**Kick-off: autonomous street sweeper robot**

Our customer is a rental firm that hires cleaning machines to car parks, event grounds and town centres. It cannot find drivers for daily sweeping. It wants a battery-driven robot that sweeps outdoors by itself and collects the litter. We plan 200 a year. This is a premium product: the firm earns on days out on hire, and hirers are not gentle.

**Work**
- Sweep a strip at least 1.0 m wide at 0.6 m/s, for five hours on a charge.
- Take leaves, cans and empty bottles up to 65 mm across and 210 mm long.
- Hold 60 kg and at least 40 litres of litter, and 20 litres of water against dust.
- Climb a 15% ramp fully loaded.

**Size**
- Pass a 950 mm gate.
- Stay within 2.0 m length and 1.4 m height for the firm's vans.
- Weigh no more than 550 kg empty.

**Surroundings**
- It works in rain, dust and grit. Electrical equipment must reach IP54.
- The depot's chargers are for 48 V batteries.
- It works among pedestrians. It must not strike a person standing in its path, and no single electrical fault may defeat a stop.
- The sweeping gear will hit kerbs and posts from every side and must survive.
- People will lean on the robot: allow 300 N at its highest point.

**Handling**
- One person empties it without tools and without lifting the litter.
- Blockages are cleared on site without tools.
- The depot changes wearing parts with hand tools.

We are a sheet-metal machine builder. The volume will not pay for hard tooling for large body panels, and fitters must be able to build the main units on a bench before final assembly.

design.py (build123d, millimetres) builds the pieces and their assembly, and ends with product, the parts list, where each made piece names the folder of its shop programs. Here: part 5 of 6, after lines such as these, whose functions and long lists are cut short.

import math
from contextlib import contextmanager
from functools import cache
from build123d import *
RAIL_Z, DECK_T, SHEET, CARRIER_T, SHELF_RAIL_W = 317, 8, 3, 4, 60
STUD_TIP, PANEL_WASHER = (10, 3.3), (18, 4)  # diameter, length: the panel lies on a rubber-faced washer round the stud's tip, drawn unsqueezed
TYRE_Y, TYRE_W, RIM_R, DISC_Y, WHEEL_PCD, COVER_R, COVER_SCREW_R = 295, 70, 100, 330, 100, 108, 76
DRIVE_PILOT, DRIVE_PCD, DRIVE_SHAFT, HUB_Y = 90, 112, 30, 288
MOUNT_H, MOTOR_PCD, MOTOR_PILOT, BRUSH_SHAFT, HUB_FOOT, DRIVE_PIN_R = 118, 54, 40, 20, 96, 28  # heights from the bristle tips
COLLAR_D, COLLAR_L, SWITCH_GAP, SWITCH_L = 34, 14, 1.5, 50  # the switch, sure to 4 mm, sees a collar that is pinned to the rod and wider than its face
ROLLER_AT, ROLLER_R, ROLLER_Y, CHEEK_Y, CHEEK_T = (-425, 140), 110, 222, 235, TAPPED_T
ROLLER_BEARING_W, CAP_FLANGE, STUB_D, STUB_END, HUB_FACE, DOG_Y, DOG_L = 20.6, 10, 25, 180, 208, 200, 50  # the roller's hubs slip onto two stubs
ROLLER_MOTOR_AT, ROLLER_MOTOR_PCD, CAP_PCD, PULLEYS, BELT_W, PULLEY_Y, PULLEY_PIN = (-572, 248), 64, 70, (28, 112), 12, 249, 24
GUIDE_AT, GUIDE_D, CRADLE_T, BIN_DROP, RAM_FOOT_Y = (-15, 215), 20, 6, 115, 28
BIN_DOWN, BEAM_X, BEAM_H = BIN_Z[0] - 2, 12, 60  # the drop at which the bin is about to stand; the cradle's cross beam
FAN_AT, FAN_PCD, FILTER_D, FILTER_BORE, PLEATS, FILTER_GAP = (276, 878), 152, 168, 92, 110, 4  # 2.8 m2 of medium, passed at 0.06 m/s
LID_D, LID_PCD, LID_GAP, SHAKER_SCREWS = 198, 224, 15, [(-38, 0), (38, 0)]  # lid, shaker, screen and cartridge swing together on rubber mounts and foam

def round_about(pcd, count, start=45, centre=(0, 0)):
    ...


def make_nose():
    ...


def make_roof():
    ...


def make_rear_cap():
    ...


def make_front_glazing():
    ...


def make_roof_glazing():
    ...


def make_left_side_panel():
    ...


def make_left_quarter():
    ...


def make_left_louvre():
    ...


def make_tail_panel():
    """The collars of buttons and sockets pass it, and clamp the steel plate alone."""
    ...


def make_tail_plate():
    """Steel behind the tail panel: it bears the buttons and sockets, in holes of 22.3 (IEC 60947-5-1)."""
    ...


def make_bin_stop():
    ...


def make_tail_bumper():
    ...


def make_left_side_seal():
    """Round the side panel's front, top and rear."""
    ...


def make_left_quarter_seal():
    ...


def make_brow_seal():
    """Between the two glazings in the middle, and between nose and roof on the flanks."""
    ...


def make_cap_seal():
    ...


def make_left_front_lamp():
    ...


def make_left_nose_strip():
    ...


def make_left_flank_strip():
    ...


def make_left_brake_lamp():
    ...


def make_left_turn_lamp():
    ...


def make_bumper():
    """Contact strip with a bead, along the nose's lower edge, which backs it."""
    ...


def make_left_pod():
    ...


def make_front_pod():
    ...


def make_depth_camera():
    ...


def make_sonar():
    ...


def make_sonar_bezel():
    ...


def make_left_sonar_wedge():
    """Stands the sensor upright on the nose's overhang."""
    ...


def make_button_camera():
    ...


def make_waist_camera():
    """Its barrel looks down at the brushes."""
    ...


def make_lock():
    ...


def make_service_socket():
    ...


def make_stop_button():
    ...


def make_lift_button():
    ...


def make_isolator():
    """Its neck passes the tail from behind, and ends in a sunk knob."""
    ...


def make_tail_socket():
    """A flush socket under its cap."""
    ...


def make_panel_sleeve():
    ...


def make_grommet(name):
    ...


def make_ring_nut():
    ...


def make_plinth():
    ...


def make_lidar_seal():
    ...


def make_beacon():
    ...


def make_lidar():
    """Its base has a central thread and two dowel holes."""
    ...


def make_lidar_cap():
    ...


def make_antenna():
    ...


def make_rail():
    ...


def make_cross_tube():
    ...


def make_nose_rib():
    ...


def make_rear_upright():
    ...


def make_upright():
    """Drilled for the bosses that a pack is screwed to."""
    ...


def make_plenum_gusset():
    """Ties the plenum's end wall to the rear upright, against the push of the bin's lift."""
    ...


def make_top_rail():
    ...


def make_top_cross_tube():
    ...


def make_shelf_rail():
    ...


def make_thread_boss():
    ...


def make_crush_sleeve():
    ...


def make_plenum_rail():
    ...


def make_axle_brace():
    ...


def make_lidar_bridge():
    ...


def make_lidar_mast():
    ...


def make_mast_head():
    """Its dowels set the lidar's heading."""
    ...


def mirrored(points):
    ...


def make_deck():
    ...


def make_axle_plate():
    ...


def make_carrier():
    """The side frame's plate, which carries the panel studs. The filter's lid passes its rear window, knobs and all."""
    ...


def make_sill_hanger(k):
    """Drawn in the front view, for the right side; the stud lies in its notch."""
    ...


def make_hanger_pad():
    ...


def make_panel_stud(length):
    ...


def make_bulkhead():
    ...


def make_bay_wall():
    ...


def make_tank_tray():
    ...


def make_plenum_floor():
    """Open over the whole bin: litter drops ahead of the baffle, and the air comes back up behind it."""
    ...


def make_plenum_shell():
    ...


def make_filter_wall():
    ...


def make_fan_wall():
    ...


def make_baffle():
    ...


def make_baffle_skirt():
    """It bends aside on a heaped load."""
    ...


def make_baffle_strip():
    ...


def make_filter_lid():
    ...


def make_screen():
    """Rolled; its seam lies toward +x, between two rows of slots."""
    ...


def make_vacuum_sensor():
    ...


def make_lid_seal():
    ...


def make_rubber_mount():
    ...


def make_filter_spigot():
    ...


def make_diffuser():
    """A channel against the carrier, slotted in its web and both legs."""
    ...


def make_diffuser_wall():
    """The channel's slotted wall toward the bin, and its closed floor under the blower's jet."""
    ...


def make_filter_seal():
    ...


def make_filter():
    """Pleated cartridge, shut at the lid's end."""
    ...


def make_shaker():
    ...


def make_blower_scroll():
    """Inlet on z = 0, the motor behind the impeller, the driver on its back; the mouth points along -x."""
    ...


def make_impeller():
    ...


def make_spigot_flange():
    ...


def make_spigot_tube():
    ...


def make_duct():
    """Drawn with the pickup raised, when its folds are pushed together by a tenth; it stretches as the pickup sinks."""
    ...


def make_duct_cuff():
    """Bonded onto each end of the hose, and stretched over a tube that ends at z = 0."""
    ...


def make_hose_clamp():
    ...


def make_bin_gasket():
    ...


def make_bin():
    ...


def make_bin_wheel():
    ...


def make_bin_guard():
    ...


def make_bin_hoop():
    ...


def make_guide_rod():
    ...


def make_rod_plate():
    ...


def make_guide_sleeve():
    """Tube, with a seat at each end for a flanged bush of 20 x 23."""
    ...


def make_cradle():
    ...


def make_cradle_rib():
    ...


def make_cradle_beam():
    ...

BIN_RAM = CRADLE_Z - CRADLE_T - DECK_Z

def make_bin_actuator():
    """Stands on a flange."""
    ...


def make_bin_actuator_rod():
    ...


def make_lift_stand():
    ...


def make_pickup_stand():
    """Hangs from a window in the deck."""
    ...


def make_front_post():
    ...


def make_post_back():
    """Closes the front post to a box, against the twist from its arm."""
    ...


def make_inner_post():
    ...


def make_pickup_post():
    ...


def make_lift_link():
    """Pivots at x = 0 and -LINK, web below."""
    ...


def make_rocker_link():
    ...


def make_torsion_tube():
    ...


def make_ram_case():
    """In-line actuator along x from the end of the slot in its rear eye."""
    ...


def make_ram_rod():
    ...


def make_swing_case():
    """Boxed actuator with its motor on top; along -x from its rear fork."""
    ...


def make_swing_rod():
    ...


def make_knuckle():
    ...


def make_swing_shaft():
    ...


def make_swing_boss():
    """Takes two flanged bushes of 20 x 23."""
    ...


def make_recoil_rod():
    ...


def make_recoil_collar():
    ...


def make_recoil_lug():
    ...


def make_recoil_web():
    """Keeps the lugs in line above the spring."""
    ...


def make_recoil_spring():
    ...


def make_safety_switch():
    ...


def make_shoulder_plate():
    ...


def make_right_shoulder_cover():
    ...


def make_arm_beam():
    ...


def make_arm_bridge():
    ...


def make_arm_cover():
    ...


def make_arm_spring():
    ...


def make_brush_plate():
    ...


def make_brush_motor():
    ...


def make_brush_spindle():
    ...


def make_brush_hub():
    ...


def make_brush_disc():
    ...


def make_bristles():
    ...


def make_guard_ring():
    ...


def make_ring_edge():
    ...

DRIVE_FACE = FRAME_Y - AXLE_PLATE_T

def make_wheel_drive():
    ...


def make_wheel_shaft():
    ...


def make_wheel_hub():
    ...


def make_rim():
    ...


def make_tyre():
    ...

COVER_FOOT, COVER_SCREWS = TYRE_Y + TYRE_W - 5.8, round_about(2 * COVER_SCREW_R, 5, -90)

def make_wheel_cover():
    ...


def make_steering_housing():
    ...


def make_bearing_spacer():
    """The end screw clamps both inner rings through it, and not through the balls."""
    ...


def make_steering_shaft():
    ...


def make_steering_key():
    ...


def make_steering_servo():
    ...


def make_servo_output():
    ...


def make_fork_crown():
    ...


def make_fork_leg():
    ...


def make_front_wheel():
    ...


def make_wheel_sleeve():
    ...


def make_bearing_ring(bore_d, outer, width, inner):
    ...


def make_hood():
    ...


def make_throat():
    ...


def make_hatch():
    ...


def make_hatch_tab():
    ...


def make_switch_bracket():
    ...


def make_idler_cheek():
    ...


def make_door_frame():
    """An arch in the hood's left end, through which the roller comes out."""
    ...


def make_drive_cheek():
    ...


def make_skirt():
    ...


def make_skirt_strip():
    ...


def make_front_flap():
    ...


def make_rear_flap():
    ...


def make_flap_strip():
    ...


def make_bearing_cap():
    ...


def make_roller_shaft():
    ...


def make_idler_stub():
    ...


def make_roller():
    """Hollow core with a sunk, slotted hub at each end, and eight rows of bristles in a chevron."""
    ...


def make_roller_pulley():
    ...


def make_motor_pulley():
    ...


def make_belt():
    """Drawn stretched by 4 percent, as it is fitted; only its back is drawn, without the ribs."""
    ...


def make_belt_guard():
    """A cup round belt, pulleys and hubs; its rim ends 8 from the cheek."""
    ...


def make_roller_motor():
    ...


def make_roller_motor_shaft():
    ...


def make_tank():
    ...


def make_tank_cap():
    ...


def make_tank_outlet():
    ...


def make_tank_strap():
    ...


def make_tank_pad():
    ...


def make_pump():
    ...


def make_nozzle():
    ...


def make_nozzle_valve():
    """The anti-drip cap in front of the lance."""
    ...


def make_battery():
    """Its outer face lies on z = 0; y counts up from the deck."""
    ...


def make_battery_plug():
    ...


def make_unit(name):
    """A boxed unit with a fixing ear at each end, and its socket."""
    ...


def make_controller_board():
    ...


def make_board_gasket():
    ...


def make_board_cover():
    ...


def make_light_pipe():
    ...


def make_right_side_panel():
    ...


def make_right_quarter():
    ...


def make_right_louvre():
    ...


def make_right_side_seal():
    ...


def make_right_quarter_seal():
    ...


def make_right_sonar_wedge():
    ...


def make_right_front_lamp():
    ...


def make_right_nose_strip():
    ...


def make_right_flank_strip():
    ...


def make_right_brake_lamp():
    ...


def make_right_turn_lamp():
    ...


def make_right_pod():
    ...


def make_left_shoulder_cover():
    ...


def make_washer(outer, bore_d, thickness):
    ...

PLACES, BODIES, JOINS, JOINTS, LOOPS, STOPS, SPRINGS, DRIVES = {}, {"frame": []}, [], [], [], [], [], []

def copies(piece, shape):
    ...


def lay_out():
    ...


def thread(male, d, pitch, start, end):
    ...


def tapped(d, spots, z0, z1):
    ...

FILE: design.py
def pieces():
    return {
    "Nose": {"folder": "nose", "material": "ASA", "finish": "#b9b8c4 paint"},
    "Roof": {"folder": "roof", "material": "ASA", "finish": "#b9b8c4 paint"},
    "Rear cap": {"folder": "rear_cap", "material": "ASA", "finish": "#b9b8c4 paint"},
    "Left side panel": {"folder": "left_side_panel", "material": "ASA", "finish": "#b9b8c4 paint"},
    "Right side panel": {"folder": "right_side_panel", "material": "ASA", "finish": "#b9b8c4 paint"},
    "Left quarter": {"folder": "left_quarter", "material": "ASA", "finish": "#b9b8c4 paint"},
    "Right quarter": {"folder": "right_quarter", "material": "ASA", "finish": "#b9b8c4 paint"},
    "Left louvre": {"folder": "left_louvre", "material": "ASA", "finish": "#4a4a4e plastic"},
    "Right louvre": {"folder": "right_louvre", "material": "ASA", "finish": "#4a4a4e plastic"},
    "Tail panel": {"folder": "tail_panel", "material": "ASA", "finish": "#4a4a4e plastic"},
    "Front glazing": {"folder": "front_glazing", "material": "PC", "finish": "#050506 plastic"},
    "Roof glazing": {"folder": "roof_glazing", "material": "PC", "finish": "#050506 plastic"},
    "Left pod": {"folder": "left_pod", "material": "PA12", "finish": "#b9b8c4 paint"},
    "Right pod": {"folder": "right_pod", "material": "PA12", "finish": "#b9b8c4 paint"},
    "Left sonar wedge": {"folder": "left_sonar_wedge", "material": "PA12", "finish": "#b9b8c4 paint"},
    "Right sonar wedge": {"folder": "right_sonar_wedge", "material": "PA12", "finish": "#b9b8c4 paint"},
    "Left shoulder cover": {"folder": "left_shoulder_cover", "material": "PA12", "finish": "#b9b8c4 paint"},
    "Right shoulder cover": {"folder": "right_shoulder_cover", "material": "PA12", "finish": "#b9b8c4 paint"},
    "Plinth": {"folder": "plinth", "material": "ASA", "finish": "#b9b8c4 paint"},
    "Arm cover": {"folder": "arm_cover", "material": "ASA", "finish": "#b9b8c4 paint"},
    "Front pod": {"folder": "front_pod", "material": "PA12", "finish": "black plastic"},
    "Wheel cover": {"folder": "wheel_cover", "material": "ASA", "finish": "#48484b plastic"},
    "Sonar bezel": {"folder": "sonar_bezel", "material": "ASA", "finish": "#c8c8d0 plastic"},
    "Lidar cap": {"folder": "lidar_cap", "material": "PA12", "finish": "#b9b8c4 paint"},
    "Deck": {"folder": "deck", "material": "mild steel S235", "finish": "#2c2c2e paint"},
    "Rail": {"folder": "rail", "material": "mild steel S235", "finish": "#2c2c2e paint"},
    "Cross tube": {"folder": "cross_tube", "material": "mild steel S235", "finish": "#2c2c2e paint"},
    "Nose rib": {"folder": "nose_rib", "material": "mild steel S235", "finish": "#2c2c2e paint"},
    "Upright": {"folder": "upright", "material": "mild steel S235", "finish": "#2c2c2e paint"},
    "Rear upright": {"folder": "rear_upright", "material": "mild steel S235", "finish": "#2c2c2e paint"},
    "Top rail": {"folder": "top_rail", "material": "mild steel S235", "finish": "#2c2c2e paint"},
    "Top cross tube": {"folder": "top_cross_tube", "material": "mild steel S235", "finish": "#2c2c2e paint"},
    "Shelf rail": {"folder": "shelf_rail", "material": "mild steel S235", "finish": "#2c2c2e paint"},
    "Plenum rail": {"folder": "plenum_rail", "material": "mild steel S235", "finish": "#2c2c2e paint"},
    "Plenum gusset": {"folder": "plenum_gusset", "material": "mild steel S235", "finish": "#2c2c2e paint"},
    "Axle plate": {"folder": "axle_plate", "material": "mild steel S235", "finish": "#2c2c2e paint"},
    "Axle brace": {"folder": "axle_brace", "material": "mild steel S235", "finish": "#2c2c2e paint"},
    "Carrier": {"folder": "carrier", "material": "mild steel S235", "finish": "#2c2c2e paint"},
    "Bulkhead": {"folder": "bulkhead", "material": "mild steel S235", "finish": "#2c2c2e paint"},
    "Bay wall": {"folder": "bay_wall", "material": "mild steel S235", "finish": "#2c2c2e paint"},
    "Tail plate": {"folder": "tail_plate", "material": "mild steel S235", "finish": "#2c2c2e paint"},
    "Bin stop": {"folder": "bin_stop", "material": "mild steel S235", "finish": "#2c2c2e paint"},
    "Tank tray": {"folder": "tank_tray", "material": "mild steel S235", "finish": "#2c2c2e paint"},
    "Lidar bridge": {"folder": "lidar_bridge", "material": "mild steel S235", "finish": "#2c2c2e paint"},
    "Lidar mast": {"folder": "lidar_mast", "material": "mild steel S235", "finish": "#2c2c2e paint"},
    "Mast head": {"folder": "mast_head", "material": "mild steel S235", "finish": "#2c2c2e paint"},
    "Thread boss": {"folder": "thread_boss", "material": "mild steel S235", "finish": "#2c2c2e paint"},
    "Crush sleeve": {"folder": "crush_sleeve", "material": "mild steel S235", "finish": "#2c2c2e paint"},
    "Front sill hanger": {"folder": "front_sill_hanger", "material": "mild steel S235", "finish": "#2c2c2e paint"},
    "Rear sill hanger": {"folder": "rear_sill_hanger", "material": "mild steel S235", "finish": "#2c2c2e paint"},
    "Hanger pad": {"folder": "hanger_pad", "material": "mild steel S235", "finish": "#2c2c2e paint"},
    "Cradle beam": {"folder": "cradle_beam", "material": "mild steel S235", "finish": "#2c2c2e paint"},
    "Plenum floor": {"folder": "plenum_floor", "material": "mild steel S235", "finish": "#2c2c2e paint"},
    "Plenum shell": {"folder": "plenum_shell", "material": "mild steel S235", "finish": "#2c2c2e paint"},
    "Filter wall": {"folder": "filter_wall", "material": "mild steel S235", "finish": "#2c2c2e paint"},
    "Fan wall": {"folder": "fan_wall", "material": "mild steel S235", "finish": "#2c2c2e paint"},
    "Baffle": {"folder": "baffle", "material": "mild steel S235", "finish": "#2c2c2e paint"},
    "Filter lid": {"folder": "filter_lid", "material": "mild steel S235", "finish": "#2c2c2e paint"},
    "Filter spigot": {"folder": "filter_spigot", "material": "mild steel S235", "finish": "#2c2c2e paint"},
    "Screen": {"folder": "screen", "material": "mild steel S235", "finish": "#2c2c2e paint"},
    "Diffuser": {"folder": "diffuser", "material": "mild steel S235", "finish": "#2c2c2e paint"},
    "Diffuser wall": {"folder": "diffuser_wall", "material": "mild steel S235", "finish": "#2c2c2e paint"},
    "Cradle": {"folder": "cradle", "material": "mild steel S235", "finish": "#2c2c2e paint"},
    "Cradle rib": {"folder": "cradle_rib", "material": "mild steel S235", "finish": "#2c2c2e paint"},
    "Guide sleeve": {"folder": "guide_sleeve", "material": "mild steel S235", "finish": "#2c2c2e paint"},
    "Torsion tube": {"folder": "torsion_tube", "material": "mild steel S235", "finish": "#2c2c2e paint"},
    "Arm bridge": {"folder": "arm_bridge", "material": "mild steel S235", "finish": "#2c2c2e paint"},
    "Brush plate": {"folder": "brush_plate", "material": "mild steel S235", "finish": "#2c2c2e paint"},
    "Fork crown": {"folder": "fork_crown", "material": "mild steel S235", "finish": "#2c2c2e paint"},
    "Fork leg": {"folder": "fork_leg", "material": "mild steel S235", "finish": "#2c2c2e paint"},
    "Hood": {"folder": "hood", "material": "mild steel S235", "finish": "#2c2c2e paint"},
    "Throat": {"folder": "throat", "material": "PP", "finish": "black plastic"},
    "Hatch": {"folder": "hatch", "material": "mild steel S235", "finish": "#2c2c2e paint"},
    "Hatch tab": {"folder": "hatch_tab", "material": "mild steel S235", "finish": "#2c2c2e paint"},
    "Switch bracket": {"folder": "switch_bracket", "material": "mild steel S235", "finish": "#2c2c2e paint"},
    "Idler cheek": {"folder": "idler_cheek", "material": "mild steel S235", "finish": "#2c2c2e paint"},
    "Door frame": {"folder": "door_frame", "material": "mild steel S235", "finish": "#2c2c2e paint"},
    "Drive cheek": {"folder": "drive_cheek", "material": "mild steel S235", "finish": "#2c2c2e paint"},
    "Tank strap": {"folder": "tank_strap", "material": "mild steel S235", "finish": "#2c2c2e paint"},
    "Spigot flange": {"folder": "spigot_flange", "material": "mild steel S235", "finish": "#2c2c2e paint"},
    "Spigot tube": {"folder": "spigot_tube", "material": "mild steel S235", "finish": "#2c2c2e paint"},
    "Lift stand": {"folder": "lift_stand", "material": "structural steel S355", "finish": "#2c2c2e paint"},
    "Pickup stand": {"folder": "pickup_stand", "material": "structural steel S355", "finish": "#2c2c2e paint"},
    "Inner post": {"folder": "inner_post", "material": "structural steel S355", "finish": "#2c2c2e paint"},
    "Pickup post": {"folder": "pickup_post", "material": "structural steel S355", "finish": "#2c2c2e paint"},
    "Lift link": {"folder": "lift_link", "material": "structural steel S355", "finish": "#2c2c2e paint"},
    "Rocker link": {"folder": "rocker_link", "material": "structural steel S355", "finish": "#2c2c2e paint"},
    "Arm beam": {"folder": "arm_beam", "material": "structural steel S355", "finish": "#2c2c2e paint"},
    "Bearing spacer": {"folder": "bearing_spacer", "material": "mild steel S235", "finish": "zinc steel"},
    "Recoil collar": {"folder": "recoil_collar", "material": "mild steel S235", "finish": "zinc steel"},
    "Belt guard": {"folder": "belt_guard", "material": "PA12", "finish": "black plastic"},
    "Board cover": {"folder": "board_cover", "material": "PC-ABS V0", "finish": "black plastic"},
    "Front post": {"folder": "front_post", "material": "structural steel S355", "finish": "#9c9ba8 paint"},
    "Post back": {"folder": "post_back", "material": "structural steel S355", "finish": "#9c9ba8 paint"},
    "Shoulder plate": {"folder": "shoulder_plate", "material": "structural steel S355", "finish": "#9c9ba8 paint"},
    "Swing boss": {"folder": "swing_boss", "material": "mild steel S235", "finish": "#9c9ba8 paint"},
    "Recoil lug": {"folder": "recoil_lug", "material": "mild steel S235", "finish": "#9c9ba8 paint"},
    "Recoil web": {"folder": "recoil_web", "material": "mild steel S235", "finish": "#9c9ba8 paint"},
    "Bin guard": {"folder": "bin_guard", "material": "mild steel S235", "finish": "#5c5c60 paint"},
    "Bin hoop": {"folder": "bin_hoop", "material": "mild steel S235", "finish": "#5c5c60 paint"},
    "Skirt strip": {"folder": "skirt_strip", "material": "mild steel S235", "finish": "zinc steel"},
    "Flap strip": {"folder": "flap_strip", "material": "mild steel S235", "finish": "zinc steel"},
    "Baffle strip": {"folder": "baffle_strip", "material": "mild steel S235", "finish": "zinc steel"},
    "Rod plate": {"folder": "rod_plate", "material": "mild steel S235", "finish": "zinc steel"},
    "Steering shaft": {"folder": "steering_shaft", "material": "structural steel S355", "finish": "#2c2c2e paint"},
    "Panel stud 18": {"folder": "panel_stud_18", "material": "mild steel S235", "finish": "#2c2c2e paint"},
    "Panel stud 32": {"folder": "panel_stud_32", "material": "mild steel S235", "finish": "#2c2c2e paint"},
    "Panel stud 46": {"folder": "panel_stud_46", "material": "mild steel S235", "finish": "#2c2c2e paint"},
    "Panel stud 52": {"folder": "panel_stud_52", "material": "mild steel S235", "finish": "#2c2c2e paint"},
    "Panel stud 62": {"folder": "panel_stud_62", "material": "mild steel S235", "finish": "#2c2c2e paint"},
    "Panel stud 65": {"folder": "panel_stud_65", "material": "mild steel S235", "finish": "#2c2c2e paint"},
    "Panel stud 69": {"folder": "panel_stud_69", "material": "mild steel S235", "finish": "#2c2c2e paint"},
    "Panel stud 79": {"folder": "panel_stud_79", "material": "mild steel S235", "finish": "#2c2c2e paint"},
    "Guide rod": {"folder": "guide_rod", "material": "stainless steel 304", "finish": "stainless steel"},
    "Swing shaft": {"folder": "swing_shaft", "material": "stainless steel 304", "finish": "stainless steel"},
    "Recoil rod": {"folder": "recoil_rod", "material": "stainless steel 304", "finish": "stainless steel"},
    "Roller shaft": {"folder": "roller_shaft", "material": "stainless steel 304", "finish": "stainless steel"},
    "Idler stub": {"folder": "idler_stub", "material": "stainless steel 304", "finish": "stainless steel"},
    "Wheel hub": {"folder": "wheel_hub", "material": "steel C45", "finish": "zinc steel"},
    "Knuckle": {"folder": "knuckle", "material": "aluminium 6061-T6", "finish": "#38383a aluminium"},
    "Brush hub": {"folder": "brush_hub", "material": "aluminium 6061-T6", "finish": "#38383a aluminium"},
    "Steering housing": {"folder": "steering_housing", "material": "aluminium 6061-T6", "finish": "#38383a aluminium"},
    "Bearing cap": {"folder": "bearing_cap", "material": "aluminium 6061-T6", "finish": "#38383a aluminium"},
    "Guard ring": {"folder": "guard_ring", "material": "aluminium 5052-H32", "finish": "#4a4a4e aluminium"},
    "Skirt": {"folder": "skirt", "material": "rubber EPDM", "finish": "#a81f28 rubber"},
    "Front flap": {"folder": "front_flap", "material": "rubber EPDM", "finish": "black rubber"},
    "Rear flap": {"folder": "rear_flap", "material": "rubber EPDM", "finish": "black rubber"},
    "Baffle skirt": {"folder": "baffle_skirt", "material": "rubber EPDM", "finish": "black rubber"},
    "Board gasket": {"folder": "board_gasket", "material": "rubber EPDM", "finish": "black rubber"},
    "Bin gasket": {"folder": "bin_gasket", "material": "foam", "finish": "black foam"},
    "Filter seal": {"folder": "filter_seal", "material": "foam", "finish": "black foam"},
    "Lid seal": {"folder": "lid_seal", "material": "foam", "finish": "black foam"},
    "Lidar seal": {"folder": "lidar_seal", "material": "foam", "finish": "black foam"},
    "Tank pad": {"folder": "tank_pad", "material": "foam", "finish": "black foam"},
    "Tank": {"folder": "tank", "material": "HDPE", "finish": "white plastic"},
    "Arm spring": {"folder": "arm_spring", "material": "spring steel", "finish": "zinc steel"},
    "Recoil spring": {"folder": "recoil_spring", "material": "spring steel", "finish": "zinc steel"},
    "Controller board": {"folder": "controller_board", "material": "FR4", "finish": "green"},
    "Left front lamp": {"bought": "flexible LED lamp strip, amber, 24 V 3 W", "finish": "#f0643c plastic", "grams": 25},
    "Left nose strip": {"bought": "flexible LED strip, white, 24 V 4 W", "finish": "#e4e4e4 plastic", "grams": 25},
    "Left flank strip": {"bought": "flexible LED strip, white, 24 V 2 W", "finish": "#e4e4e4 plastic", "grams": 12},
    "Left brake lamp": {"bought": "LED marker lamp, red, 24 V 2 W", "finish": "#e01822 plastic", "grams": 15},
    "Left turn lamp": {"bought": "LED marker lamp, amber, 24 V 2 W", "finish": "#f0805c plastic", "grams": 15},
    "Right front lamp": {"bought": "flexible LED lamp strip, amber, 24 V 3 W", "finish": "#f0643c plastic", "grams": 25},
    "Right nose strip": {"bought": "flexible LED strip, white, 24 V 4 W", "finish": "#e4e4e4 plastic", "grams": 25},
    "Right flank strip": {"bought": "flexible LED strip, white, 24 V 2 W", "finish": "#e4e4e4 plastic", "grams": 12},
    "Right brake lamp": {"bought": "LED marker lamp, red, 24 V 2 W", "finish": "#e01822 plastic", "grams": 15},
    "Right turn lamp": {"bought": "LED marker lamp, amber, 24 V 2 W", "finish": "#f0805c plastic", "grams": 15},
    "Bumper": {"bought": "safety edge, rubber profile with contact strip, cut to length", "finish": "black plastic", "grams": 200},
    "Tail bumper": {"bought": "safety bumper, skinned polyurethane foam with contact strip, 552 long, 35 deep", "finish": "black plastic", "grams": 130},
    "Ring edge": {"bought": "miniature safety edge 10 high, TPE profile with contact strip, cut to length, IP67", "finish": "#4a4a4e plastic", "grams": 30},
    "Left side seal": {"bought": "self-adhesive closed-cell EPDM sponge strip 4 x 7, cut to length", "finish": "black foam", "grams": 10, "material": "foam"},
    "Right side seal": {"bought": "self-adhesive closed-cell EPDM sponge strip 4 x 7, cut to length", "finish": "black foam", "grams": 10, "material": "foam"},
    "Left quarter seal": {"bought": "self-adhesive closed-cell EPDM sponge strip 4 x 7, cut to length", "finish": "black foam", "grams": 2, "material": "foam"},
    "Right quarter seal": {"bought": "self-adhesive closed-cell EPDM sponge strip 4 x 7, cut to length", "finish": "black foam", "grams": 2, "material": "foam"},
    "Brow seal": {"bought": "self-adhesive closed-cell EPDM sponge strip 4 x 7, cut to length", "finish": "black foam", "grams": 5, "material": "foam"},
    "Cap seal": {"bought": "self-adhesive closed-cell EPDM sponge strip 4 x 7, cut to length", "finish": "black foam", "grams": 4, "material": "foam"},
    "Depth camera": {"bought": "stereo depth camera module, USB 5 V 2 W", "finish": "black plastic", "grams": 30},
    "Sonar": {"bought": "ultrasonic sensor, oval, 24 V 0.5 W, IP67", "finish": "black plastic", "grams": 15},
    "Button camera": {"bought": "wide-angle camera, 5 V 1 W, IP67", "finish": "black plastic", "grams": 15},
    "Waist camera": {"bought": "wide-angle camera in an angled barrel, 5 V 1 W, IP67", "finish": "black plastic", "grams": 25},
    "Lock": {"bought": "key switch 24 V, IP65, M12 x 1", "finish": "black plastic", "grams": 40, "threads": [thread(True, 12, 1, (0, 0, 0), (0, 0, -14))]},
    "Safety switch": {"bought": "inductive safety switch M12 x 1 x 50, 24 V, surely on to 4 mm and off from 6, IP67", "finish": "stainless steel", "grams": 25, "threads": [thread(True, 12, 1, (0, 0, 0), (0, 0, SWITCH_L))]},
    "Service socket": {"bought": "sealed service socket with cap, M12 x 1", "finish": "black plastic", "grams": 20, "threads": [thread(True, 12, 1, (0, 0, 0), (0, 0, -14))]},
    "Stop button": {"bought": "one-piece emergency stop button 22 mm, two NC contacts, for panels of 1 to 6, IP67", "finish": "red plastic", "grams": 70, "threads": [thread(True, 22, 1.5, (0, 0, 0), (0, 0, -18))]},
    "Lift button": {"bought": "one-piece flush push button 22 mm, two NO contacts, for panels of 1 to 6, IP67", "finish": "black plastic", "grams": 30, "threads": [thread(True, 22, 1.5, (0, 0, 0), (0, 0, -18))]},
    "Isolator": {"bought": "battery isolator switch 60 V 200 A, panel mounted, IP67", "finish": "black plastic", "grams": 260, "threads": [thread(True, 22, 1.5, (0, 0, 0), (0, 0, 16))]},
    "Charge socket": {"bought": "charging socket 58 V 40 A with pilot contact and cap, IP67", "finish": "black plastic", "grams": 60, "threads": [thread(True, 22, 1.5, (0, 0, 0), (0, 0, -18))]},
    "Water inlet": {"bought": "flush hose coupling with check valve and cap, M22", "finish": "black plastic", "grams": 50, "threads": [thread(True, 22, 1.5, (0, 0, 0), (0, 0, -18))]},
    "Panel sleeve": {"bought": "flanged compression sleeve 6 x 8 x 4", "finish": "#b9b8c4 steel", "grams": 1.2},
    "Panel washer": {"bought": "bonded sealing washer 10 x 18 x 4, EPDM on stainless steel", "finish": "black rubber", "grams": 2.4, "material": "rubber EPDM"},
    "Bulkhead grommet": {"bought": "oval grommet 170 x 32", "finish": "black rubber", "grams": 8, "material": "rubber"},
    "Axle grommet": {"bought": "oval grommet 78 x 38", "finish": "black rubber", "grams": 5, "material": "rubber"},
    "Round grommet": {"bought": "grommet 20", "finish": "black rubber", "grams": 2, "material": "rubber"},
    "Slot grommet": {"bought": "oval grommet 32 x 18", "finish": "black rubber", "grams": 2, "material": "rubber"},
    "Board grommet": {"bought": "split cable entry strip 200 x 16, IP54", "finish": "black rubber", "grams": 8, "material": "rubber"},
    "Light pipe": {"bought": "flanged light pipe 3 x 36", "finish": "clear", "grams": 0.2, "material": "PC"},
    "Ring nut": {"bought": "ring nut M22 x 1.5", "finish": "black plastic", "grams": 4, "threads": [thread(False, 22, 1.5, (0, 0, 0), (0, 0, 8))]},
    "Beacon": {"bought": "LED ring beacon, red, 24 V 5 W", "finish": "#e3141c plastic", "grams": 120},
    "Lidar": {"bought": "3D lidar, 16 lines, 24 V 10 W, IP67", "finish": "black plastic", "grams": 500, "threads": tapped(6, [(0, 0)], 0, 10)},
    "Antenna": {"bought": "GNSS and LTE antenna puck with adhesive base, IP67", "finish": "black plastic", "grams": 120},
    "Wheel drive": {"bought": "geared wheel motor, brushless 48 V 500 W, 60:1, with spring brake, hand release and encoder", "finish": "#303034 paint", "grams": 11500, "threads": tapped(8, round_about(DRIVE_PCD, 6, 0), DRIVE_FACE, DRIVE_FACE - 18)},
    "Wheel drive shaft": {"bought": "geared wheel motor, brushless 48 V 500 W, 60:1, with spring brake, hand release and encoder", "finish": "steel", "grams": 950, "threads": tapped(10, [(0, 0)], DISC_Y + 7, DISC_Y - 19)},
    "Rim": {"bought": "solid rubber wheel 254 x 70 on a steel disc rim, 4 x 100", "finish": "#2c2c2e paint", "grams": 2700, "material": "steel", "threads": tapped(4, COVER_SCREWS, DISC_Y + 5, DISC_Y)},
    "Tyre": {"bought": "solid rubber wheel 254 x 70 on a steel disc rim, 4 x 100", "finish": "#232325 rubber", "grams": 1700, "material": "rubber"},
    "Front wheel": {"bought": "solid rubber wheel 160 x 50 with ball bearings", "finish": "#1c1c1e rubber", "grams": 1800},
    "Front wheel sleeve": {"bought": "solid rubber wheel 160 x 50 with ball bearings", "finish": "steel", "grams": 100},
    "Steering servo": {"bought": "right-angle servo gearmotor, 48 V 200 W, 100:1, hollow shaft, absolute encoder", "finish": "#303034 paint", "grams": 4800},
    "Steering servo output": {"bought": "right-angle servo gearmotor, 48 V 200 W, 100:1, hollow shaft, absolute encoder", "finish": "steel", "grams": 500},
    "Steering key": {"bought": "parallel key DIN 6885 A 6 x 6 x 36", "finish": "steel", "grams": 9},
    "Steering bearing outer": {"bought": "ball bearing 6206-2RS, 30 x 62 x 16", "finish": "steel", "grams": 130},
    "Steering bearing inner": {"bought": "ball bearing 6206-2RS, 30 x 62 x 16", "finish": "steel", "grams": 70},
    "Roller bearing outer": {"bought": "double-row ball bearing 3204-2RS, 20 x 47 x 20.6", "finish": "steel", "grams": 105},
    "Roller bearing inner": {"bought": "double-row ball bearing 3204-2RS, 20 x 47 x 20.6", "finish": "steel", "grams": 55},
    "Lift actuator": {"bought": "in-line linear actuator 24 V 40 W, 500 N, 40 stroke, self-locking, Hall feedback, slotted rear eye", "finish": "aluminium", "grams": 800},
    "Lift actuator rod": {"bought": "in-line linear actuator 24 V 40 W, 500 N, 40 stroke, self-locking, Hall feedback, slotted rear eye", "finish": "stainless steel", "grams": 250},
    "Pickup actuator": {"bought": "in-line linear actuator 24 V 50 W, 1000 N, 40 stroke, self-locking, Hall feedback, slotted rear eye", "finish": "aluminium", "grams": 900},
    "Pickup actuator rod": {"bought": "in-line linear actuator 24 V 50 W, 1000 N, 40 stroke, self-locking, Hall feedback, slotted rear eye", "finish": "stainless steel", "grams": 250},
    "Bin actuator": {"bought": "flange-mounted linear actuator 24 V 80 W, 3000 N at 7 mm/s, 115 stroke, self-locking, Hall feedback", "finish": "aluminium", "grams": 1500, "threads": tapped(6, mirrored([(0, RAM_FOOT_Y)]), 0, 12)},
    "Bin actuator rod": {"bought": "flange-mounted linear actuator 24 V 80 W, 3000 N at 7 mm/s, 115 stroke, self-locking, Hall feedback", "finish": "stainless steel", "grams": 600, "threads": tapped(8, [(0, 0)], BIN_RAM, BIN_RAM - 18)},
    "Swing actuator": {"bought": "linear actuator 24 V 30 W, 500 N, 60 stroke, self-locking, Hall feedback", "finish": "#58585c paint", "grams": 600},
    "Swing actuator rod": {"bought": "linear actuator 24 V 30 W, 500 N, 60 stroke, self-locking, Hall feedback", "finish": "#505054 steel", "grams": 100},
    "Brush motor": {"bought": "geared brushless motor 48 V 100 W, 25:1, Hall sensors, IP65", "finish": "#404044 paint", "grams": 1500, "threads": tapped(5, round_about(MOTOR_PCD, 4), MOUNT_H + SHEET, MOUNT_H + SHEET + 12)},
    "Brush motor shaft": {"bought": "geared brushless motor 48 V 100 W, 25:1, Hall sensors, IP65", "finish": "steel", "grams": 200, "threads": tapped(8, [(0, 0)], HUB_FOOT + 1, HUB_FOOT + 22)},
    "Brush disc": {"bought": "side brush 340, PP disc with nylon bristles", "finish": "#262628 plastic", "grams": 250, "material": "PP"},
    "Bristles": {"bought": "side brush 340, PP disc with nylon bristles", "finish": "#202022 plastic", "grams": 450, "material": "nylon bristles"},
    "Roller": {"bought": "roller brush 220 x 444, PP core with slotted hubs, nylon bristles in a chevron", "finish": "#202022 plastic", "grams": 3200},
    "Roller motor": {"bought": "brushless motor 48 V 600 W, 3000 rpm, Hall sensors, IP65, cross-drilled shaft", "finish": "#303034 paint", "grams": 3900, "threads": tapped(6, round_about(ROLLER_MOTOR_PCD, 4), CHEEK_Y, CHEEK_Y - 14)},
    "Roller motor shaft": {"bought": "brushless motor 48 V 600 W, 3000 rpm, Hall sensors, IP65, cross-drilled shaft", "finish": "steel", "grams": 100},
    "Roller pulley": {"bought": "ribbed pulley 5 PJ 112, bore 20, hub with pin hole", "finish": "#38383a aluminium", "grams": 480},
    "Motor pulley": {"bought": "ribbed pulley 5 PJ 28, bore 14, hub with pin hole", "finish": "steel", "grams": 90},
    "Pulley spacer": {"bought": "spacer sleeve 20.2 x 26 x 14", "finish": "zinc steel", "grams": 23},
    "Belt": {"bought": "elastic ribbed belt 5 PJ 570", "finish": "black rubber", "grams": 25, "material": "rubber"},
    "Blower": {"bought": "blower motor, brushless 48 V 1000 W, 8000 rpm, with impeller, scroll and driver", "finish": "aluminium", "grams": 5500, "threads": tapped(5, round_about(FAN_PCD, 4), 0, 9)},
    "Blower impeller": {"bought": "blower motor, brushless 48 V 1000 W, 8000 rpm, with impeller, scroll and driver", "finish": "aluminium", "grams": 900},
    "Filter": {"bought": "pleated polyester filter cartridge 168 x 396, 2.8 m2", "finish": "white plastic", "grams": 1700},
    "Shaker": {"bought": "vibration motor 24 V 15 W", "finish": "#303034 paint", "grams": 450},
    "Vacuum sensor": {"bought": "vacuum transmitter 0 to 50 mbar, 24 V 0.5 W, port M6, IP67", "finish": "stainless steel", "grams": 60, "threads": [thread(True, 6, 1, (0, 0, 0), (0, 0, -8))]},
    "Rubber mount": {"bought": "anti-vibration mount 20 x 15, male-female M6, 45 Shore A", "finish": "black plastic", "grams": 14, "threads": [thread(True, 6, 1, (0, 0, 0), (0, 0, -6)), *tapped(6, [(0, 0)], LID_GAP, LID_GAP - 6)]},
    "Duct": {"bought": "compressible polyurethane suction hose with wire helix, 100 bore, least bend radius 100 at its centre", "finish": "#55585c plastic", "grams": 660, "material": "TPU"},
    "Duct cuff": {"bought": "polyurethane end cuff for suction hose 100, to fit a tube of 110", "finish": "#55585c plastic", "grams": 45, "material": "TPU"},
    "Hose clamp": {"bought": "over-centre hose clip 100-120 with hand lever", "finish": "stainless steel", "grams": 70},
    "Bin": {"bought": "wheeled bin 60 L with top handle, HDPE", "finish": "#4b4b4f plastic", "grams": 4900, "material": "HDPE"},
    "Bin wheel": {"bought": "wheeled bin 60 L with top handle, HDPE", "finish": "#4b4b4f plastic", "grams": 350},
    "Battery": {"bought": "LiFePO4 battery 48 V 120 Ah with BMS, protection and thermistors, in a rack case with handles and a latching, touch-safe 175 A plug", "finish": "#30343c paint", "grams": 52500},
    "Battery plug": {"bought": "LiFePO4 battery 48 V 120 Ah with BMS, protection and thermistors, in a rack case with handles and a latching, touch-safe 175 A plug", "finish": "orange plastic", "grams": 200},
    "Pump": {"bought": "diaphragm pump 24 V 30 W with strainer and valve", "finish": "black plastic", "grams": 700},
    "Nozzle": {"bought": "spray nozzle with anti-drip cap on a bulkhead lance, M10", "finish": "stainless steel", "grams": 35, "threads": [thread(True, 10, 1.5, (0, 0, 0), (0, 0, 14))]},
    "Nozzle valve": {"bought": "spray nozzle with anti-drip cap on a bulkhead lance, M10", "finish": "black plastic", "grams": 5},
    "Tank cap": {"bought": "vented EPDM filler plug 45 with hose elbow and float valve", "finish": "black rubber", "grams": 60, "material": "rubber EPDM"},
    "Tank outlet": {"bought": "EPDM push-in tank fitting 16 with hose barb", "finish": "black rubber", "grams": 8, "material": "rubber EPDM"},
    "Computer": {"bought": "fanless navigation computer with IMU, GNSS and LTE, 24 V 60 W, IP65", "finish": "aluminium", "grams": 2400},
    "Drive controller": {"bought": "brushless drive controller 48 V, 2 x 40 A and 12 A, CAN, two-channel safe torque off, safe brake outputs, IP65", "finish": "aluminium", "grams": 1400},
    "Brush controller": {"bought": "brushless controller 48 V, 4 x 8 A and 35 A, switched output 30 A, CAN, two-channel safe torque off, IP65", "finish": "aluminium", "grams": 1000},
    "Converter": {"bought": "DC-DC converter 48 to 24 V 720 W, IP65", "finish": "aluminium", "grams": 1200},
    "Contactor": {"bought": "sealed DC contactor 48 V 250 A with precharge and mirror contact, 24 V coil", "finish": "black plastic", "grams": 600},
    "Main fuse": {"bought": "sealed fuse box, 150 A, 30 A and 20 A, with minus bar", "finish": "black plastic", "grams": 550},
    "Safety relay": {"bought": "dual-channel safety controller 24 V with two-hand and safety-edge inputs and contactor monitoring, in a sealed case", "finish": "black plastic", "grams": 450},
    "Charge relay": {"bought": "sealed DC relay 60 V 50 A with monitoring contact, 24 V coil", "finish": "black plastic", "grams": 60},
    "Actuator relay": {"bought": "sealed relay 30 V 40 A with monitoring contact, 24 V coil", "finish": "black plastic", "grams": 45},
    "Sonar unit": {"bought": "safety-rated ultrasonic evaluation unit, 10 channels, 24 V 6 W, CAN, IP65", "finish": "black plastic", "grams": 450},
    "Fuse block": {"bought": "sealed blade fuse block 24 V, 20 A, 7.5 A, 5 A and 2 x 3 A", "finish": "black plastic", "grams": 150},
    "Small bush": {"bought": "flanged steel-backed PTFE bush 10 x 12 x 4", "finish": "steel", "grams": 2},
    "Large bush": {"bought": "flanged polymer bush 20 x 23 x 16.5", "finish": "#d8d0a0 plastic", "grams": 3, "material": "acetal (POM)"},
    "Float sleeve": {"bought": "sintered bronze sleeve 10 x 14, cut to 36.5", "finish": "bronze", "grams": 20},
    "Clevis pin": {"bought": "grooved clevis pin 10 x 56, hardened and zinc-plated", "finish": "zinc steel", "grams": 39},
    "Clip": {"bought": "DIN6799 8", "finish": "zinc steel"},
    "Spring anchor": {"bought": "spring anchor with eye, M6", "finish": "zinc steel", "grams": 9, "threads": [thread(True, 6, 1, (0, 0, 0), (0, 0, -12))]},
    "Star knob M5x10": {"bought": "star knob DIN 6336, 25 across, with stud M5 x 10", "finish": "black plastic", "grams": 8, "threads": [thread(True, 5, 0.8, (0, 0, 0), (0, 0, -10))]},
    "Star knob M6x10": {"bought": "star knob DIN 6336, 25 across, with stud M6 x 10", "finish": "black plastic", "grams": 9, "threads": [thread(True, 6, 1, (0, 0, 0), (0, 0, -10))]},
    "Standoff": {"bought": "hexagon spacer M3 x 10, male-female", "finish": "zinc steel", "grams": 2, "threads": [thread(True, 3, 0.5, (0, 0, 0), (0, 0, -6)), thread(False, 3, 0.5, (0, 0, 10), (0, 0, 3))]},
    "Wheel cover spacer": {"bought": "hexagon spacer M4 x 25, male-female", "finish": "zinc steel", "grams": 8, "threads": [thread(True, 4, 0.7, (0, 0, 0), (0, 0, -6)), thread(False, 4, 0.7, (0, 0, 25), (0, 0, 18))]},
    "Arm cover spacer": {"bought": "hexagon spacer M5 x 10, male-female", "finish": "zinc steel", "grams": 4, "threads": [thread(True, 5, 0.8, (0, 0, 0), (0, 0, -6)), thread(False, 5, 0.8, (0, 0, 10), (0, 0, 3))]},
    "Belt guard spacer": {"bought": "hexagon spacer M5 x 30, male-female", "finish": "zinc steel", "grams": 12, "threads": [thread(True, 5, 0.8, (0, 0, 0), (0, 0, -6)), thread(False, 5, 0.8, (0, 0, 30), (0, 0, 23))]},
    "Drive pin": {"bought": "ISO2338 6x16"},
    "Dowel": {"bought": "ISO2338 6x12"},
    "Lidar dowel": {"bought": "ISO2338 4x12"},
    "Lidar rod": {"bought": "ROD M6x200"},
    "Recoil pin": {"bought": "ISO2338 6x32"},
    "Roller pin": {"bought": "ISO2338 6x50"},
    "Roller pulley pin": {"bought": "ISO2338 6x36"},
    "Motor pulley pin": {"bought": "ISO2338 4x24"},
    "Washer 8x30": {"bought": "end washer 8.4 x 30 x 3", "finish": "zinc steel", "grams": 15},
    "Washer 10x40": {"bought": "end washer 10.5 x 40 x 3", "finish": "zinc steel", "grams": 27},
    "Washer M6": {"bought": "ISO7089 M6"},
    "Washer M10": {"bought": "small washer DIN 433, 10.5 x 18 x 1.6", "finish": "zinc steel", "grams": 2.1},
    "Washer M12": {"bought": "ISO7089 M12"},
    "Washer 5x15": {"bought": "thick washer DIN 7349, 5.3 x 15 x 2", "finish": "stainless steel", "grams": 2.4},
    "Lock nut M5": {"bought": "ISO7040 M5"},
    "Lock nut M6": {"bought": "ISO7040 M6"},
    "Lock nut M12": {"bought": "ISO7040 M12"},
    "Thin nut M12": {"bought": "ISO4035 M12x1"},
    "Clinch nut M5": {"bought": "CLINCH M5"},
    "Bolt M10x16": {"bought": "ISO4017 M10x16"},
    "Bolt M10x20": {"bought": "ISO4017 M10x20"},
    "Bolt M12x100": {"bought": "ISO4017 M12x100"},
    "Bolt M8x30": {"bought": "ISO4017 M8x30"},
    "Button screw M4x10": {"bought": "ISO7380 M4x10", "finish": "#b9b8c4 steel"},
    "Button screw M4x8": {"bought": "ISO7380 M4x8"},
    "Button screw M5x10": {"bought": "ISO7380 M5x10", "finish": "#b9b8c4 steel"},
    "Button screw M5x12": {"bought": "ISO7380 M5x12", "finish": "#b9b8c4 steel"},
    "Button screw M5x16": {"bought": "ISO7380 M5x16", "finish": "#b9b8c4 steel"},
    "Button screw M5x20": {"bought": "ISO7380 M5x20", "finish": "#b9b8c4 steel"},
    "Button screw M5x8": {"bought": "ISO7380 M5x8", "finish": "#b9b8c4 steel"},
    "Button screw M6x12": {"bought": "ISO7380 M6x12", "finish": "#b9b8c4 steel"},
    "Button screw M6x16": {"bought": "ISO7380 M6x16", "finish": "#b9b8c4 steel"},
    "Button screw M6x20": {"bought": "ISO7380 M6x20", "finish": "#b9b8c4 steel"},
    "Louvre screw M6x16": {"bought": "ISO7380 M6x16", "finish": "blackened steel"},
    "Button screw M8x16": {"bought": "ISO7380 M8x16", "finish": "#b9b8c4 steel"},
    "Button screw M8x20": {"bought": "ISO7380 M8x20", "finish": "#b9b8c4 steel"},
    "Cap screw M3x6": {"bought": "ISO4762 M3x6"},
    "Cap screw M6x40": {"bought": "ISO4762 M6x40"},
    "Cap screw M8x25": {"bought": "ISO4762 M8x25", "finish": "zinc steel"},
    "Cap screw M8x30": {"bought": "ISO4762 M8x30"},
    }


def show():
    lifts = {f"{side} {which} lift": stroke for side in ("left", "right") for which, stroke in (("front", 21), ("inner", 16.5))} | {"pickup lift": 15.5}
    swings = {j["name"]: 0.8 * j["range"][1] for j in JOINTS if j["name"].endswith("swing")}
    spin = {f"{side} {which} brush": 900 for side in ("left", "right") for which in ("front", "inner")}
    resting = {j["name"]: 0 for j in JOINTS if j["name"].endswith(("float", "recoil"))}  # weight and springs keep these on their stops
    return [{"move": swings | resting, "seconds": 1}, {"move": lifts | resting, "light": True, "seconds": 0.8},
            {"move": {"roll": 700, **spin, "roller": 2160, "fan": 3600}, "seconds": 2.5, "steady": True},
            {"move": {**dict.fromkeys(lifts | swings | resting, 0), "steering": 45}, "seconds": 1}, {"move": {"steering": 0, "bin lift": BIN_DOWN}, "seconds": 1}, {"move": {"bin": 300}, "seconds": 0.7}]


if __name__ == "__main__":
    roller_belt = lay_out()
    assembly = Compound(children=[
        *copies("Nose", make_nose()),  # Nose
        *copies("Roof", make_roof()),  # Roof
        *copies("Rear cap", make_rear_cap()),  # Rear cap
        *copies("Left side panel", make_left_side_panel()),  # Left side panel
        *copies("Right side panel", make_right_side_panel()),  # Right side panel
        *copies("Left quarter", make_left_quarter()),  # Left quarter
        *copies("Right quarter", make_right_quarter()),  # Right quarter
        *copies("Left louvre", make_left_louvre()),  # Left louvre
        *copies("Right louvre", make_right_louvre()),  # Right louvre
        *copies("Tail panel", make_tail_panel()),  # Tail panel
        *copies("Front glazing", make_front_glazing()),  # Front glazing
        *copies("Roof glazing", make_roof_glazing()),  # Roof glazing
        *copies("Left pod", make_left_pod()),  # Left pod
        *copies("Right pod", make_right_pod()),  # Right pod
        *copies("Left sonar wedge", make_left_sonar_wedge()),  # Left sonar wedge
        *copies("Right sonar wedge", make_right_sonar_wedge()),  # Right sonar wedge
        *copies("Left shoulder cover", make_left_shoulder_cover()),  # Left shoulder cover
        *copies("Right shoulder cover", make_right_shoulder_cover()),  # Right shoulder cover
        *copies("Plinth", make_plinth()),  # Plinth
        *copies("Arm cover", make_arm_cover()),  # Arm cover
        *copies("Front pod", make_front_pod()),  # Front pod
        *copies("Wheel cover", make_wheel_cover()),  # Wheel cover
        *copies("Sonar bezel", make_sonar_bezel()),  # Sonar bezel
        *copies("Lidar cap", make_lidar_cap()),  # Lidar cap
        *copies("Deck", make_deck()),  # Deck
        *copies("Rail", make_rail()),  # Rail
        *copies("Cross tube", make_cross_tube()),  # Cross tube
        *copies("Nose rib", make_nose_rib()),  # Nose rib
        *copies("Upright", make_upright()),  # Upright
        *copies("Rear upright", make_rear_upright()),  # Rear upright
        *copies("Top rail", make_top_rail()),  # Top rail
        *copies("Top cross tube", make_top_cross_tube()),  # Top cross tube
        *copies("Shelf rail", make_shelf_rail()),  # Shelf rail
        *copies("Plenum rail", make_plenum_rail()),  # Plenum rail
        *copies("Plenum gusset", make_plenum_gusset()),  # Plenum gusset
        *copies("Axle plate", make_axle_plate()),  # Axle plate
        *copies("Axle brace", make_axle_brace()),  # Axle brace
        *copies("Carrier", make_carrier()),  # Carrier
        *copies("Bulkhead", make_bulkhead()),  # Bulkhead
        *copies("Bay wall", make_bay_wall()),  # Bay wall
        *copies("Tail plate", make_tail_plate()),  # Tail plate
        *copies("Bin stop", make_bin_stop()),  # Bin stop
        *copies("Tank tray", make_tank_tray()),  # Tank tray
        *copies("Lidar bridge", make_lidar_bridge()),  # Lidar bridge
        *copies("Lidar mast", make_lidar_mast()),  # Lidar mast
        *copies("Mast head", make_mast_head()),  # Mast head
        *copies("Thread boss", make_thread_boss()),  # Thread boss
        *copies("Crush sleeve", make_crush_sleeve()),  # Crush sleeve
        *copies("Front sill hanger", make_sill_hanger(0)),  # Front sill hanger
        *copies("Rear sill hanger", make_sill_hanger(1)),  # Rear sill hanger
        *copies("Hanger pad", make_hanger_pad()),  # Hanger pad
        *copies("Cradle beam", make_cradle_beam()),  # Cradle beam
        *copies("Plenum floor", make_plenum_floor()),  # Plenum floor
        *copies("Plenum shell", make_plenum_shell()),  # Plenum shell
        *copies("Filter wall", make_filter_wall()),  # Filter wall
        *copies("Fan wall", make_fan_wall()),  # Fan wall
        *copies("Baffle", make_baffle()),  # Baffle
        *copies("Filter lid", make_filter_lid()),  # Filter lid
        *copies("Filter spigot", make_filter_spigot()),  # Filter spigot
        *copies("Screen", make_screen()),  # Screen
        *copies("Diffuser", make_diffuser()),  # Diffuser
        *copies("Diffuser wall", make_diffuser_wall()),  # Diffuser wall
        *copies("Cradle", make_cradle()),  # Cradle
        *copies("Cradle rib", make_cradle_rib()),  # Cradle rib
        *copies("Guide sleeve", make_guide_sleeve()),  # Guide sleeve
        *copies("Torsion tube", make_torsion_tube()),  # Torsion tube
        *copies("Arm bridge", make_arm_bridge()),  # Arm bridge
        *copies("Brush plate", make_brush_plate()),  # Brush plate
        *copies("Fork crown", make_fork_crown()),  # Fork crown
        *copies("Fork leg", make_fork_leg()),  # Fork leg
        *copies("Hood", make_hood()),  # Hood
        *copies("Throat", make_throat()),  # Throat
        *copies("Hatch", make_hatch()),  # Hatch
        *copies("Hatch tab", make_hatch_tab()),  # Hatch tab
        *copies("Switch bracket", make_switch_bracket()),  # Switch bracket
        *copies("Idler cheek", make_idler_cheek()),  # Idler cheek
        *copies("Door frame", make_door_frame()),  # Door frame
        *copies("Drive cheek", make_drive_cheek()),  # Drive cheek
        *copies("Tank strap", make_tank_strap()),  # Tank strap
        *copies("Spigot flange", make_spigot_flange()),  # Spigot flange
        *copies("Spigot tube", make_spigot_tube()),  # Spigot tube
        *copies("Lift stand", make_lift_stand()),  # Lift stand
        *copies("Pickup stand", make_pickup_stand()),  # Pickup stand
        *copies("Inner post", make_inner_post()),  # Inner post
        *copies("Pickup post", make_pickup_post()),  # Pickup post
        *copies("Lift link", make_lift_link()),  # Lift link
        *copies("Rocker link", make_rocker_link()),  # Rocker link
        *copies("Arm beam", make_arm_beam()),  # Arm beam
        *copies("Bearing spacer", make_bearing_spacer()),  # Bearing spacer
        *copies("Recoil collar", make_recoil_collar()),  # Recoil collar
        *copies("Belt guard", make_belt_guard()),  # Belt guard
        *copies("Board cover", make_board_cover()),  # Board cover
        *copies("Front post", make_front_post()),  # Front post
        *copies("Post back", make_post_back()),  # Post back
        *copies("Shoulder plate", make_shoulder_plate()),  # Shoulder plate
        *copies("Swing boss", make_swing_boss()),  # Swing boss
        *copies("Recoil lug", make_recoil_lug()),  # Recoil lug
        *copies("Recoil web", make_recoil_web()),  # Recoil web
        *copies("Bin guard", make_bin_guard()),  # Bin guard
        *copies("Bin hoop", make_bin_hoop()),  # Bin hoop
        *copies("Skirt strip", make_skirt_strip()),  # Skirt strip
        *copies("Flap strip", make_flap_strip()),  # Flap strip
        *copies("Baffle strip", make_baffle_strip()),  # Baffle strip
        *copies("Rod plate", make_rod_plate()),  # Rod plate
        *copies("Steering shaft", make_steering_shaft()),  # Steering shaft
        *copies("Panel stud 18", make_panel_stud(18)),  # Panel stud 18
        *copies("Panel stud 32", make_panel_stud(32)),  # Panel stud 32
        *copies("Panel stud 46", make_panel_stud(46)),  # Panel stud 46
        *copies("Panel stud 52", make_panel_stud(52)),  # Panel stud 52
        *copies("Panel stud 62", make_panel_stud(62)),  # Panel stud 62
        *copies("Panel stud 65", make_panel_stud(65)),  # Panel stud 65
        *copies("Panel stud 69", make_panel_stud(69)),  # Panel stud 69
        *copies("Panel stud 79", make_panel_stud(79)),  # Panel stud 79
        *copies("Guide rod", make_guide_rod()),  # Guide rod
        *copies("Swing shaft", make_swing_shaft()),  # Swing shaft
        *copies("Recoil rod", make_recoil_rod()),  # Recoil rod
        *copies("Roller shaft", make_roller_shaft()),  # Roller shaft
        *copies("Idler stub", make_idler_stub()),  # Idler stub

        *copies("Wheel hub", make_wheel_hub()),  # Wheel hub
        *copies("Knuckle", make_knuckle()),  # Knuckle
        *copies("Brush hub", make_brush_hub()),  # Brush hub
        *copies("Steering housing", make_steering_housing()),  # Steering housing
        *copies("Bearing cap", make_bearing_cap()),  # Bearing cap
        *copies("Guard ring", make_guard_ring()),  # Guard ring
        *copies("Skirt", make_skirt()),  # Skirt
        *copies("Front flap", make_front_flap()),  # Front flap
        *copies("Rear flap", make_rear_flap()),  # Rear flap
        *copies("Baffle skirt", make_baffle_skirt()),  # Baffle skirt
        *copies("Board gasket", make_board_gasket()),  # Board gasket
        *copies("Bin gasket", make_bin_gasket()),  # Bin gasket
        *copies("Filter seal", make_filter_seal()),  # Filter seal
        *copies("Lid seal", make_lid_seal()),  # Lid seal
        *copies("Lidar seal", make_lidar_seal()),  # Lidar seal
        *copies("Tank pad", make_tank_pad()),  # Tank pad
        *copies("Tank", make_tank()),  # Tank
        *copies("Arm spring", make_arm_spring()),  # Arm spring
        *copies("Recoil spring", make_recoil_spring()),  # Recoil spring
        *copies("Controller board", make_controller_board()),  # Controller board
        *copies("Left front lamp", make_left_front_lamp()),  # Left front lamp
        *copies("Left nose strip", make_left_nose_strip()),  # Left nose strip
        *copies("Left flank strip", make_left_flank_strip()),  # Left flank strip
        *copies("Left brake lamp", make_left_brake_lamp()),  # Left brake lamp
        *copies("Left turn lamp", make_left_turn_lamp()),  # Left turn lamp
        *copies("Right front lamp", make_right_front_lamp()),  # Right front lamp
        *copies("Right nose strip", make_right_nose_strip()),  # Right nose strip
        *copies("Right flank strip", make_right_flank_strip()),  # Right flank strip
        *copies("Right brake lamp", make_right_brake_lamp()),  # Right brake lamp
        *copies("Right turn lamp", make_right_turn_lamp()),  # Right turn lamp
        *copies("Bumper", make_bumper()),  # Bumper
        *copies("Tail bumper", make_tail_bumper()),  # Tail bumper
        *copies("Ring edge", make_ring_edge()),  # Ring edge
        *copies("Left side seal", make_left_side_seal()),  # Left side seal
        *copies("Right side seal", make_right_side_seal()),  # Right side seal
        *copies("Left quarter seal", make_left_quarter_seal()),  # Left quarter seal
        *copies("Right quarter seal", make_right_quarter_seal()),  # Right quarter seal
        *copies("Brow seal", make_brow_seal()),  # Brow seal
        *copies("Cap seal", make_cap_seal()),  # Cap seal
        *copies("Depth camera", make_depth_camera()),  # Depth camera
        *copies("Sonar", make_sonar()),  # Sonar
        *copies("Button camera", make_button_camera()),  # Button camera
        *copies("Waist camera", make_waist_camera()),  # Waist camera
        *copies("Lock", make_lock()),  # Lock
        *copies("Safety switch", make_safety_switch()),  # Safety switch
        *copies("Service socket", make_service_socket()),  # Service socket
        *copies("Stop button", make_stop_button()),  # Stop button
        *copies("Lift button", make_lift_button()),  # Lift button
        *copies("Isolator", make_isolator()),  # Isolator
        *copies("Charge socket", make_tail_socket()),  # Charge socket
        *copies("Water inlet", make_tail_socket()),  # Water inlet
        *copies("Panel sleeve", make_panel_sleeve()),  # Panel sleeve
        *copies("Panel washer", make_washer(PANEL_WASHER[0], STUD_TIP[0], PANEL_WASHER[1])),  # Panel washer
        *copies("Bulkhead grommet", make_grommet("Bulkhead grommet")),  # Bulkhead grommet
        *copies("Axle grommet", make_grommet("Axle grommet")),  # Axle grommet
        *copies("Round grommet", make_grommet("Round grommet")),  # Round grommet
        *copies("Slot grommet", make_grommet("Slot grommet")),  # Slot grommet
        *copies("Board grommet", make_grommet("Board grommet")),  # Board grommet
        *copies("Light pipe", make_light_pipe()),  # Light pipe
        *copies("Ring nut", make_ring_nut()),  # Ring nut
        *copies("Beacon", make_beacon()),  # Beacon
        *copies("Lidar", make_lidar()),  # Lidar
        *copies("Antenna", make_antenna()),  # Antenna
        *copies("Wheel drive", make_wheel_drive()),  # Wheel drive
        *copies("Wheel drive shaft", make_wheel_shaft()),  # Wheel drive shaft
        *copies("Rim", make_rim()),  # Rim
        *copies("Tyre", make_tyre()),  # Tyre
        *copies("Front wheel", make_front_wheel()),  # Front wheel
        *copies("Front wheel sleeve", make_wheel_sleeve()),  # Front wheel sleeve
        *copies("Steering servo", make_steering_servo()),  # Steering servo
        *copies("Steering servo output", make_servo_output()),  # Steering servo output
        *copies("Steering key", make_steering_key()),  # Steering key
        *copies("Steering bearing outer", make_bearing_ring(30, 62, 16, False)),  # Steering bearing outer
        *copies("Steering bearing inner", make_bearing_ring(30, 62, 16, True)),  # Steering bearing inner
        *copies("Roller bearing outer", make_bearing_ring(20, 47, ROLLER_BEARING_W, False)),  # Roller bearing outer
        *copies("Roller bearing inner", make_bearing_ring(20, 47, ROLLER_BEARING_W, True)),  # Roller bearing inner
        *copies("Lift actuator", make_ram_case()),  # Lift actuator
        *copies("Lift actuator rod", make_ram_rod()),  # Lift actuator rod
        *copies("Pickup actuator", make_ram_case()),  # Pickup actuator
        *copies("Pickup actuator rod", make_ram_rod()),  # Pickup actuator rod
        *copies("Bin actuator", make_bin_actuator()),  # Bin actuator
        *copies("Bin actuator rod", make_bin_actuator_rod()),  # Bin actuator rod
        *copies("Swing actuator", make_swing_case()),  # Swing actuator
        *copies("Swing actuator rod", make_swing_rod()),  # Swing actuator rod
        *copies("Brush motor", make_brush_motor()),  # Brush motor
        *copies("Brush motor shaft", make_brush_spindle()),  # Brush motor shaft
        *copies("Brush disc", make_brush_disc()),  # Brush disc
        *copies("Bristles", make_bristles()),  # Bristles
        *copies("Roller", make_roller()),  # Roller
        *copies("Roller motor", make_roller_motor()),  # Roller motor
        *copies("Roller motor shaft", make_roller_motor_shaft()),  # Roller motor shaft
        *copies("Roller pulley", make_roller_pulley()),  # Roller pulley
        *copies("Motor pulley", make_motor_pulley()),  # Motor pulley
        *copies("Pulley spacer", make_washer(26, 20.2, PULLEY_Y - CHEEK_Y)),  # Pulley spacer
        *copies("Belt", make_belt()),  # Belt
        *copies("Blower", make_blower_scroll()),  # Blower
        *copies("Blower impeller", make_impeller()),  # Blower impeller
        *copies("Filter", make_filter()),  # Filter
        *copies("Shaker", make_shaker()),  # Shaker
        *copies("Vacuum sensor", make_vacuum_sensor()),  # Vacuum sensor
        *copies("Rubber mount", make_rubber_mount()),  # Rubber mount
        *copies("Duct", make_duct()),  # Duct
        *copies("Duct cuff", make_duct_cuff()),  # Duct cuff
        *copies("Hose clamp", make_hose_clamp()),  # Hose clamp
        *copies("Bin", make_bin()),  # Bin
        *copies("Bin wheel", make_bin_wheel()),  # Bin wheel
        *copies("Battery", make_battery()),  # Battery
        *copies("Battery plug", make_battery_plug()),  # Battery plug
        *copies("Pump", make_pump()),  # Pump
        *copies("Nozzle", make_nozzle()),  # Nozzle
        *copies("Nozzle valve", make_nozzle_valve()),  # Nozzle valve
        *copies("Tank cap", make_tank_cap()),  # Tank cap
        *copies("Tank outlet", make_tank_outlet()),  # Tank outlet
        *copies("Computer", make_unit("Computer")),  # Computer
        *copies("Drive controller", make_unit("Drive controller")),  # Drive controller
        *copies("Brush controller", make_unit("Brush controller")),  # Brush controller
        *copies("Converter", make_unit("Converter")),  # Converter
        *copies("Contactor", make_unit("Contactor")),  # Contactor
        *copies("Main fuse", make_unit("Main fuse")),  # Main fuse
        *copies("Safety relay", make_unit("Safety relay")),  # Safety relay
        *copies("Charge relay", make_unit("Charge relay")),  # Charge relay
        *copies("Actuator relay", make_unit("Actuator relay")),  # Actuator relay
        *copies("Sonar unit", make_unit("Sonar unit")),  # Sonar unit
        *copies("Fuse block", make_unit("Fuse block")),  # Fuse block
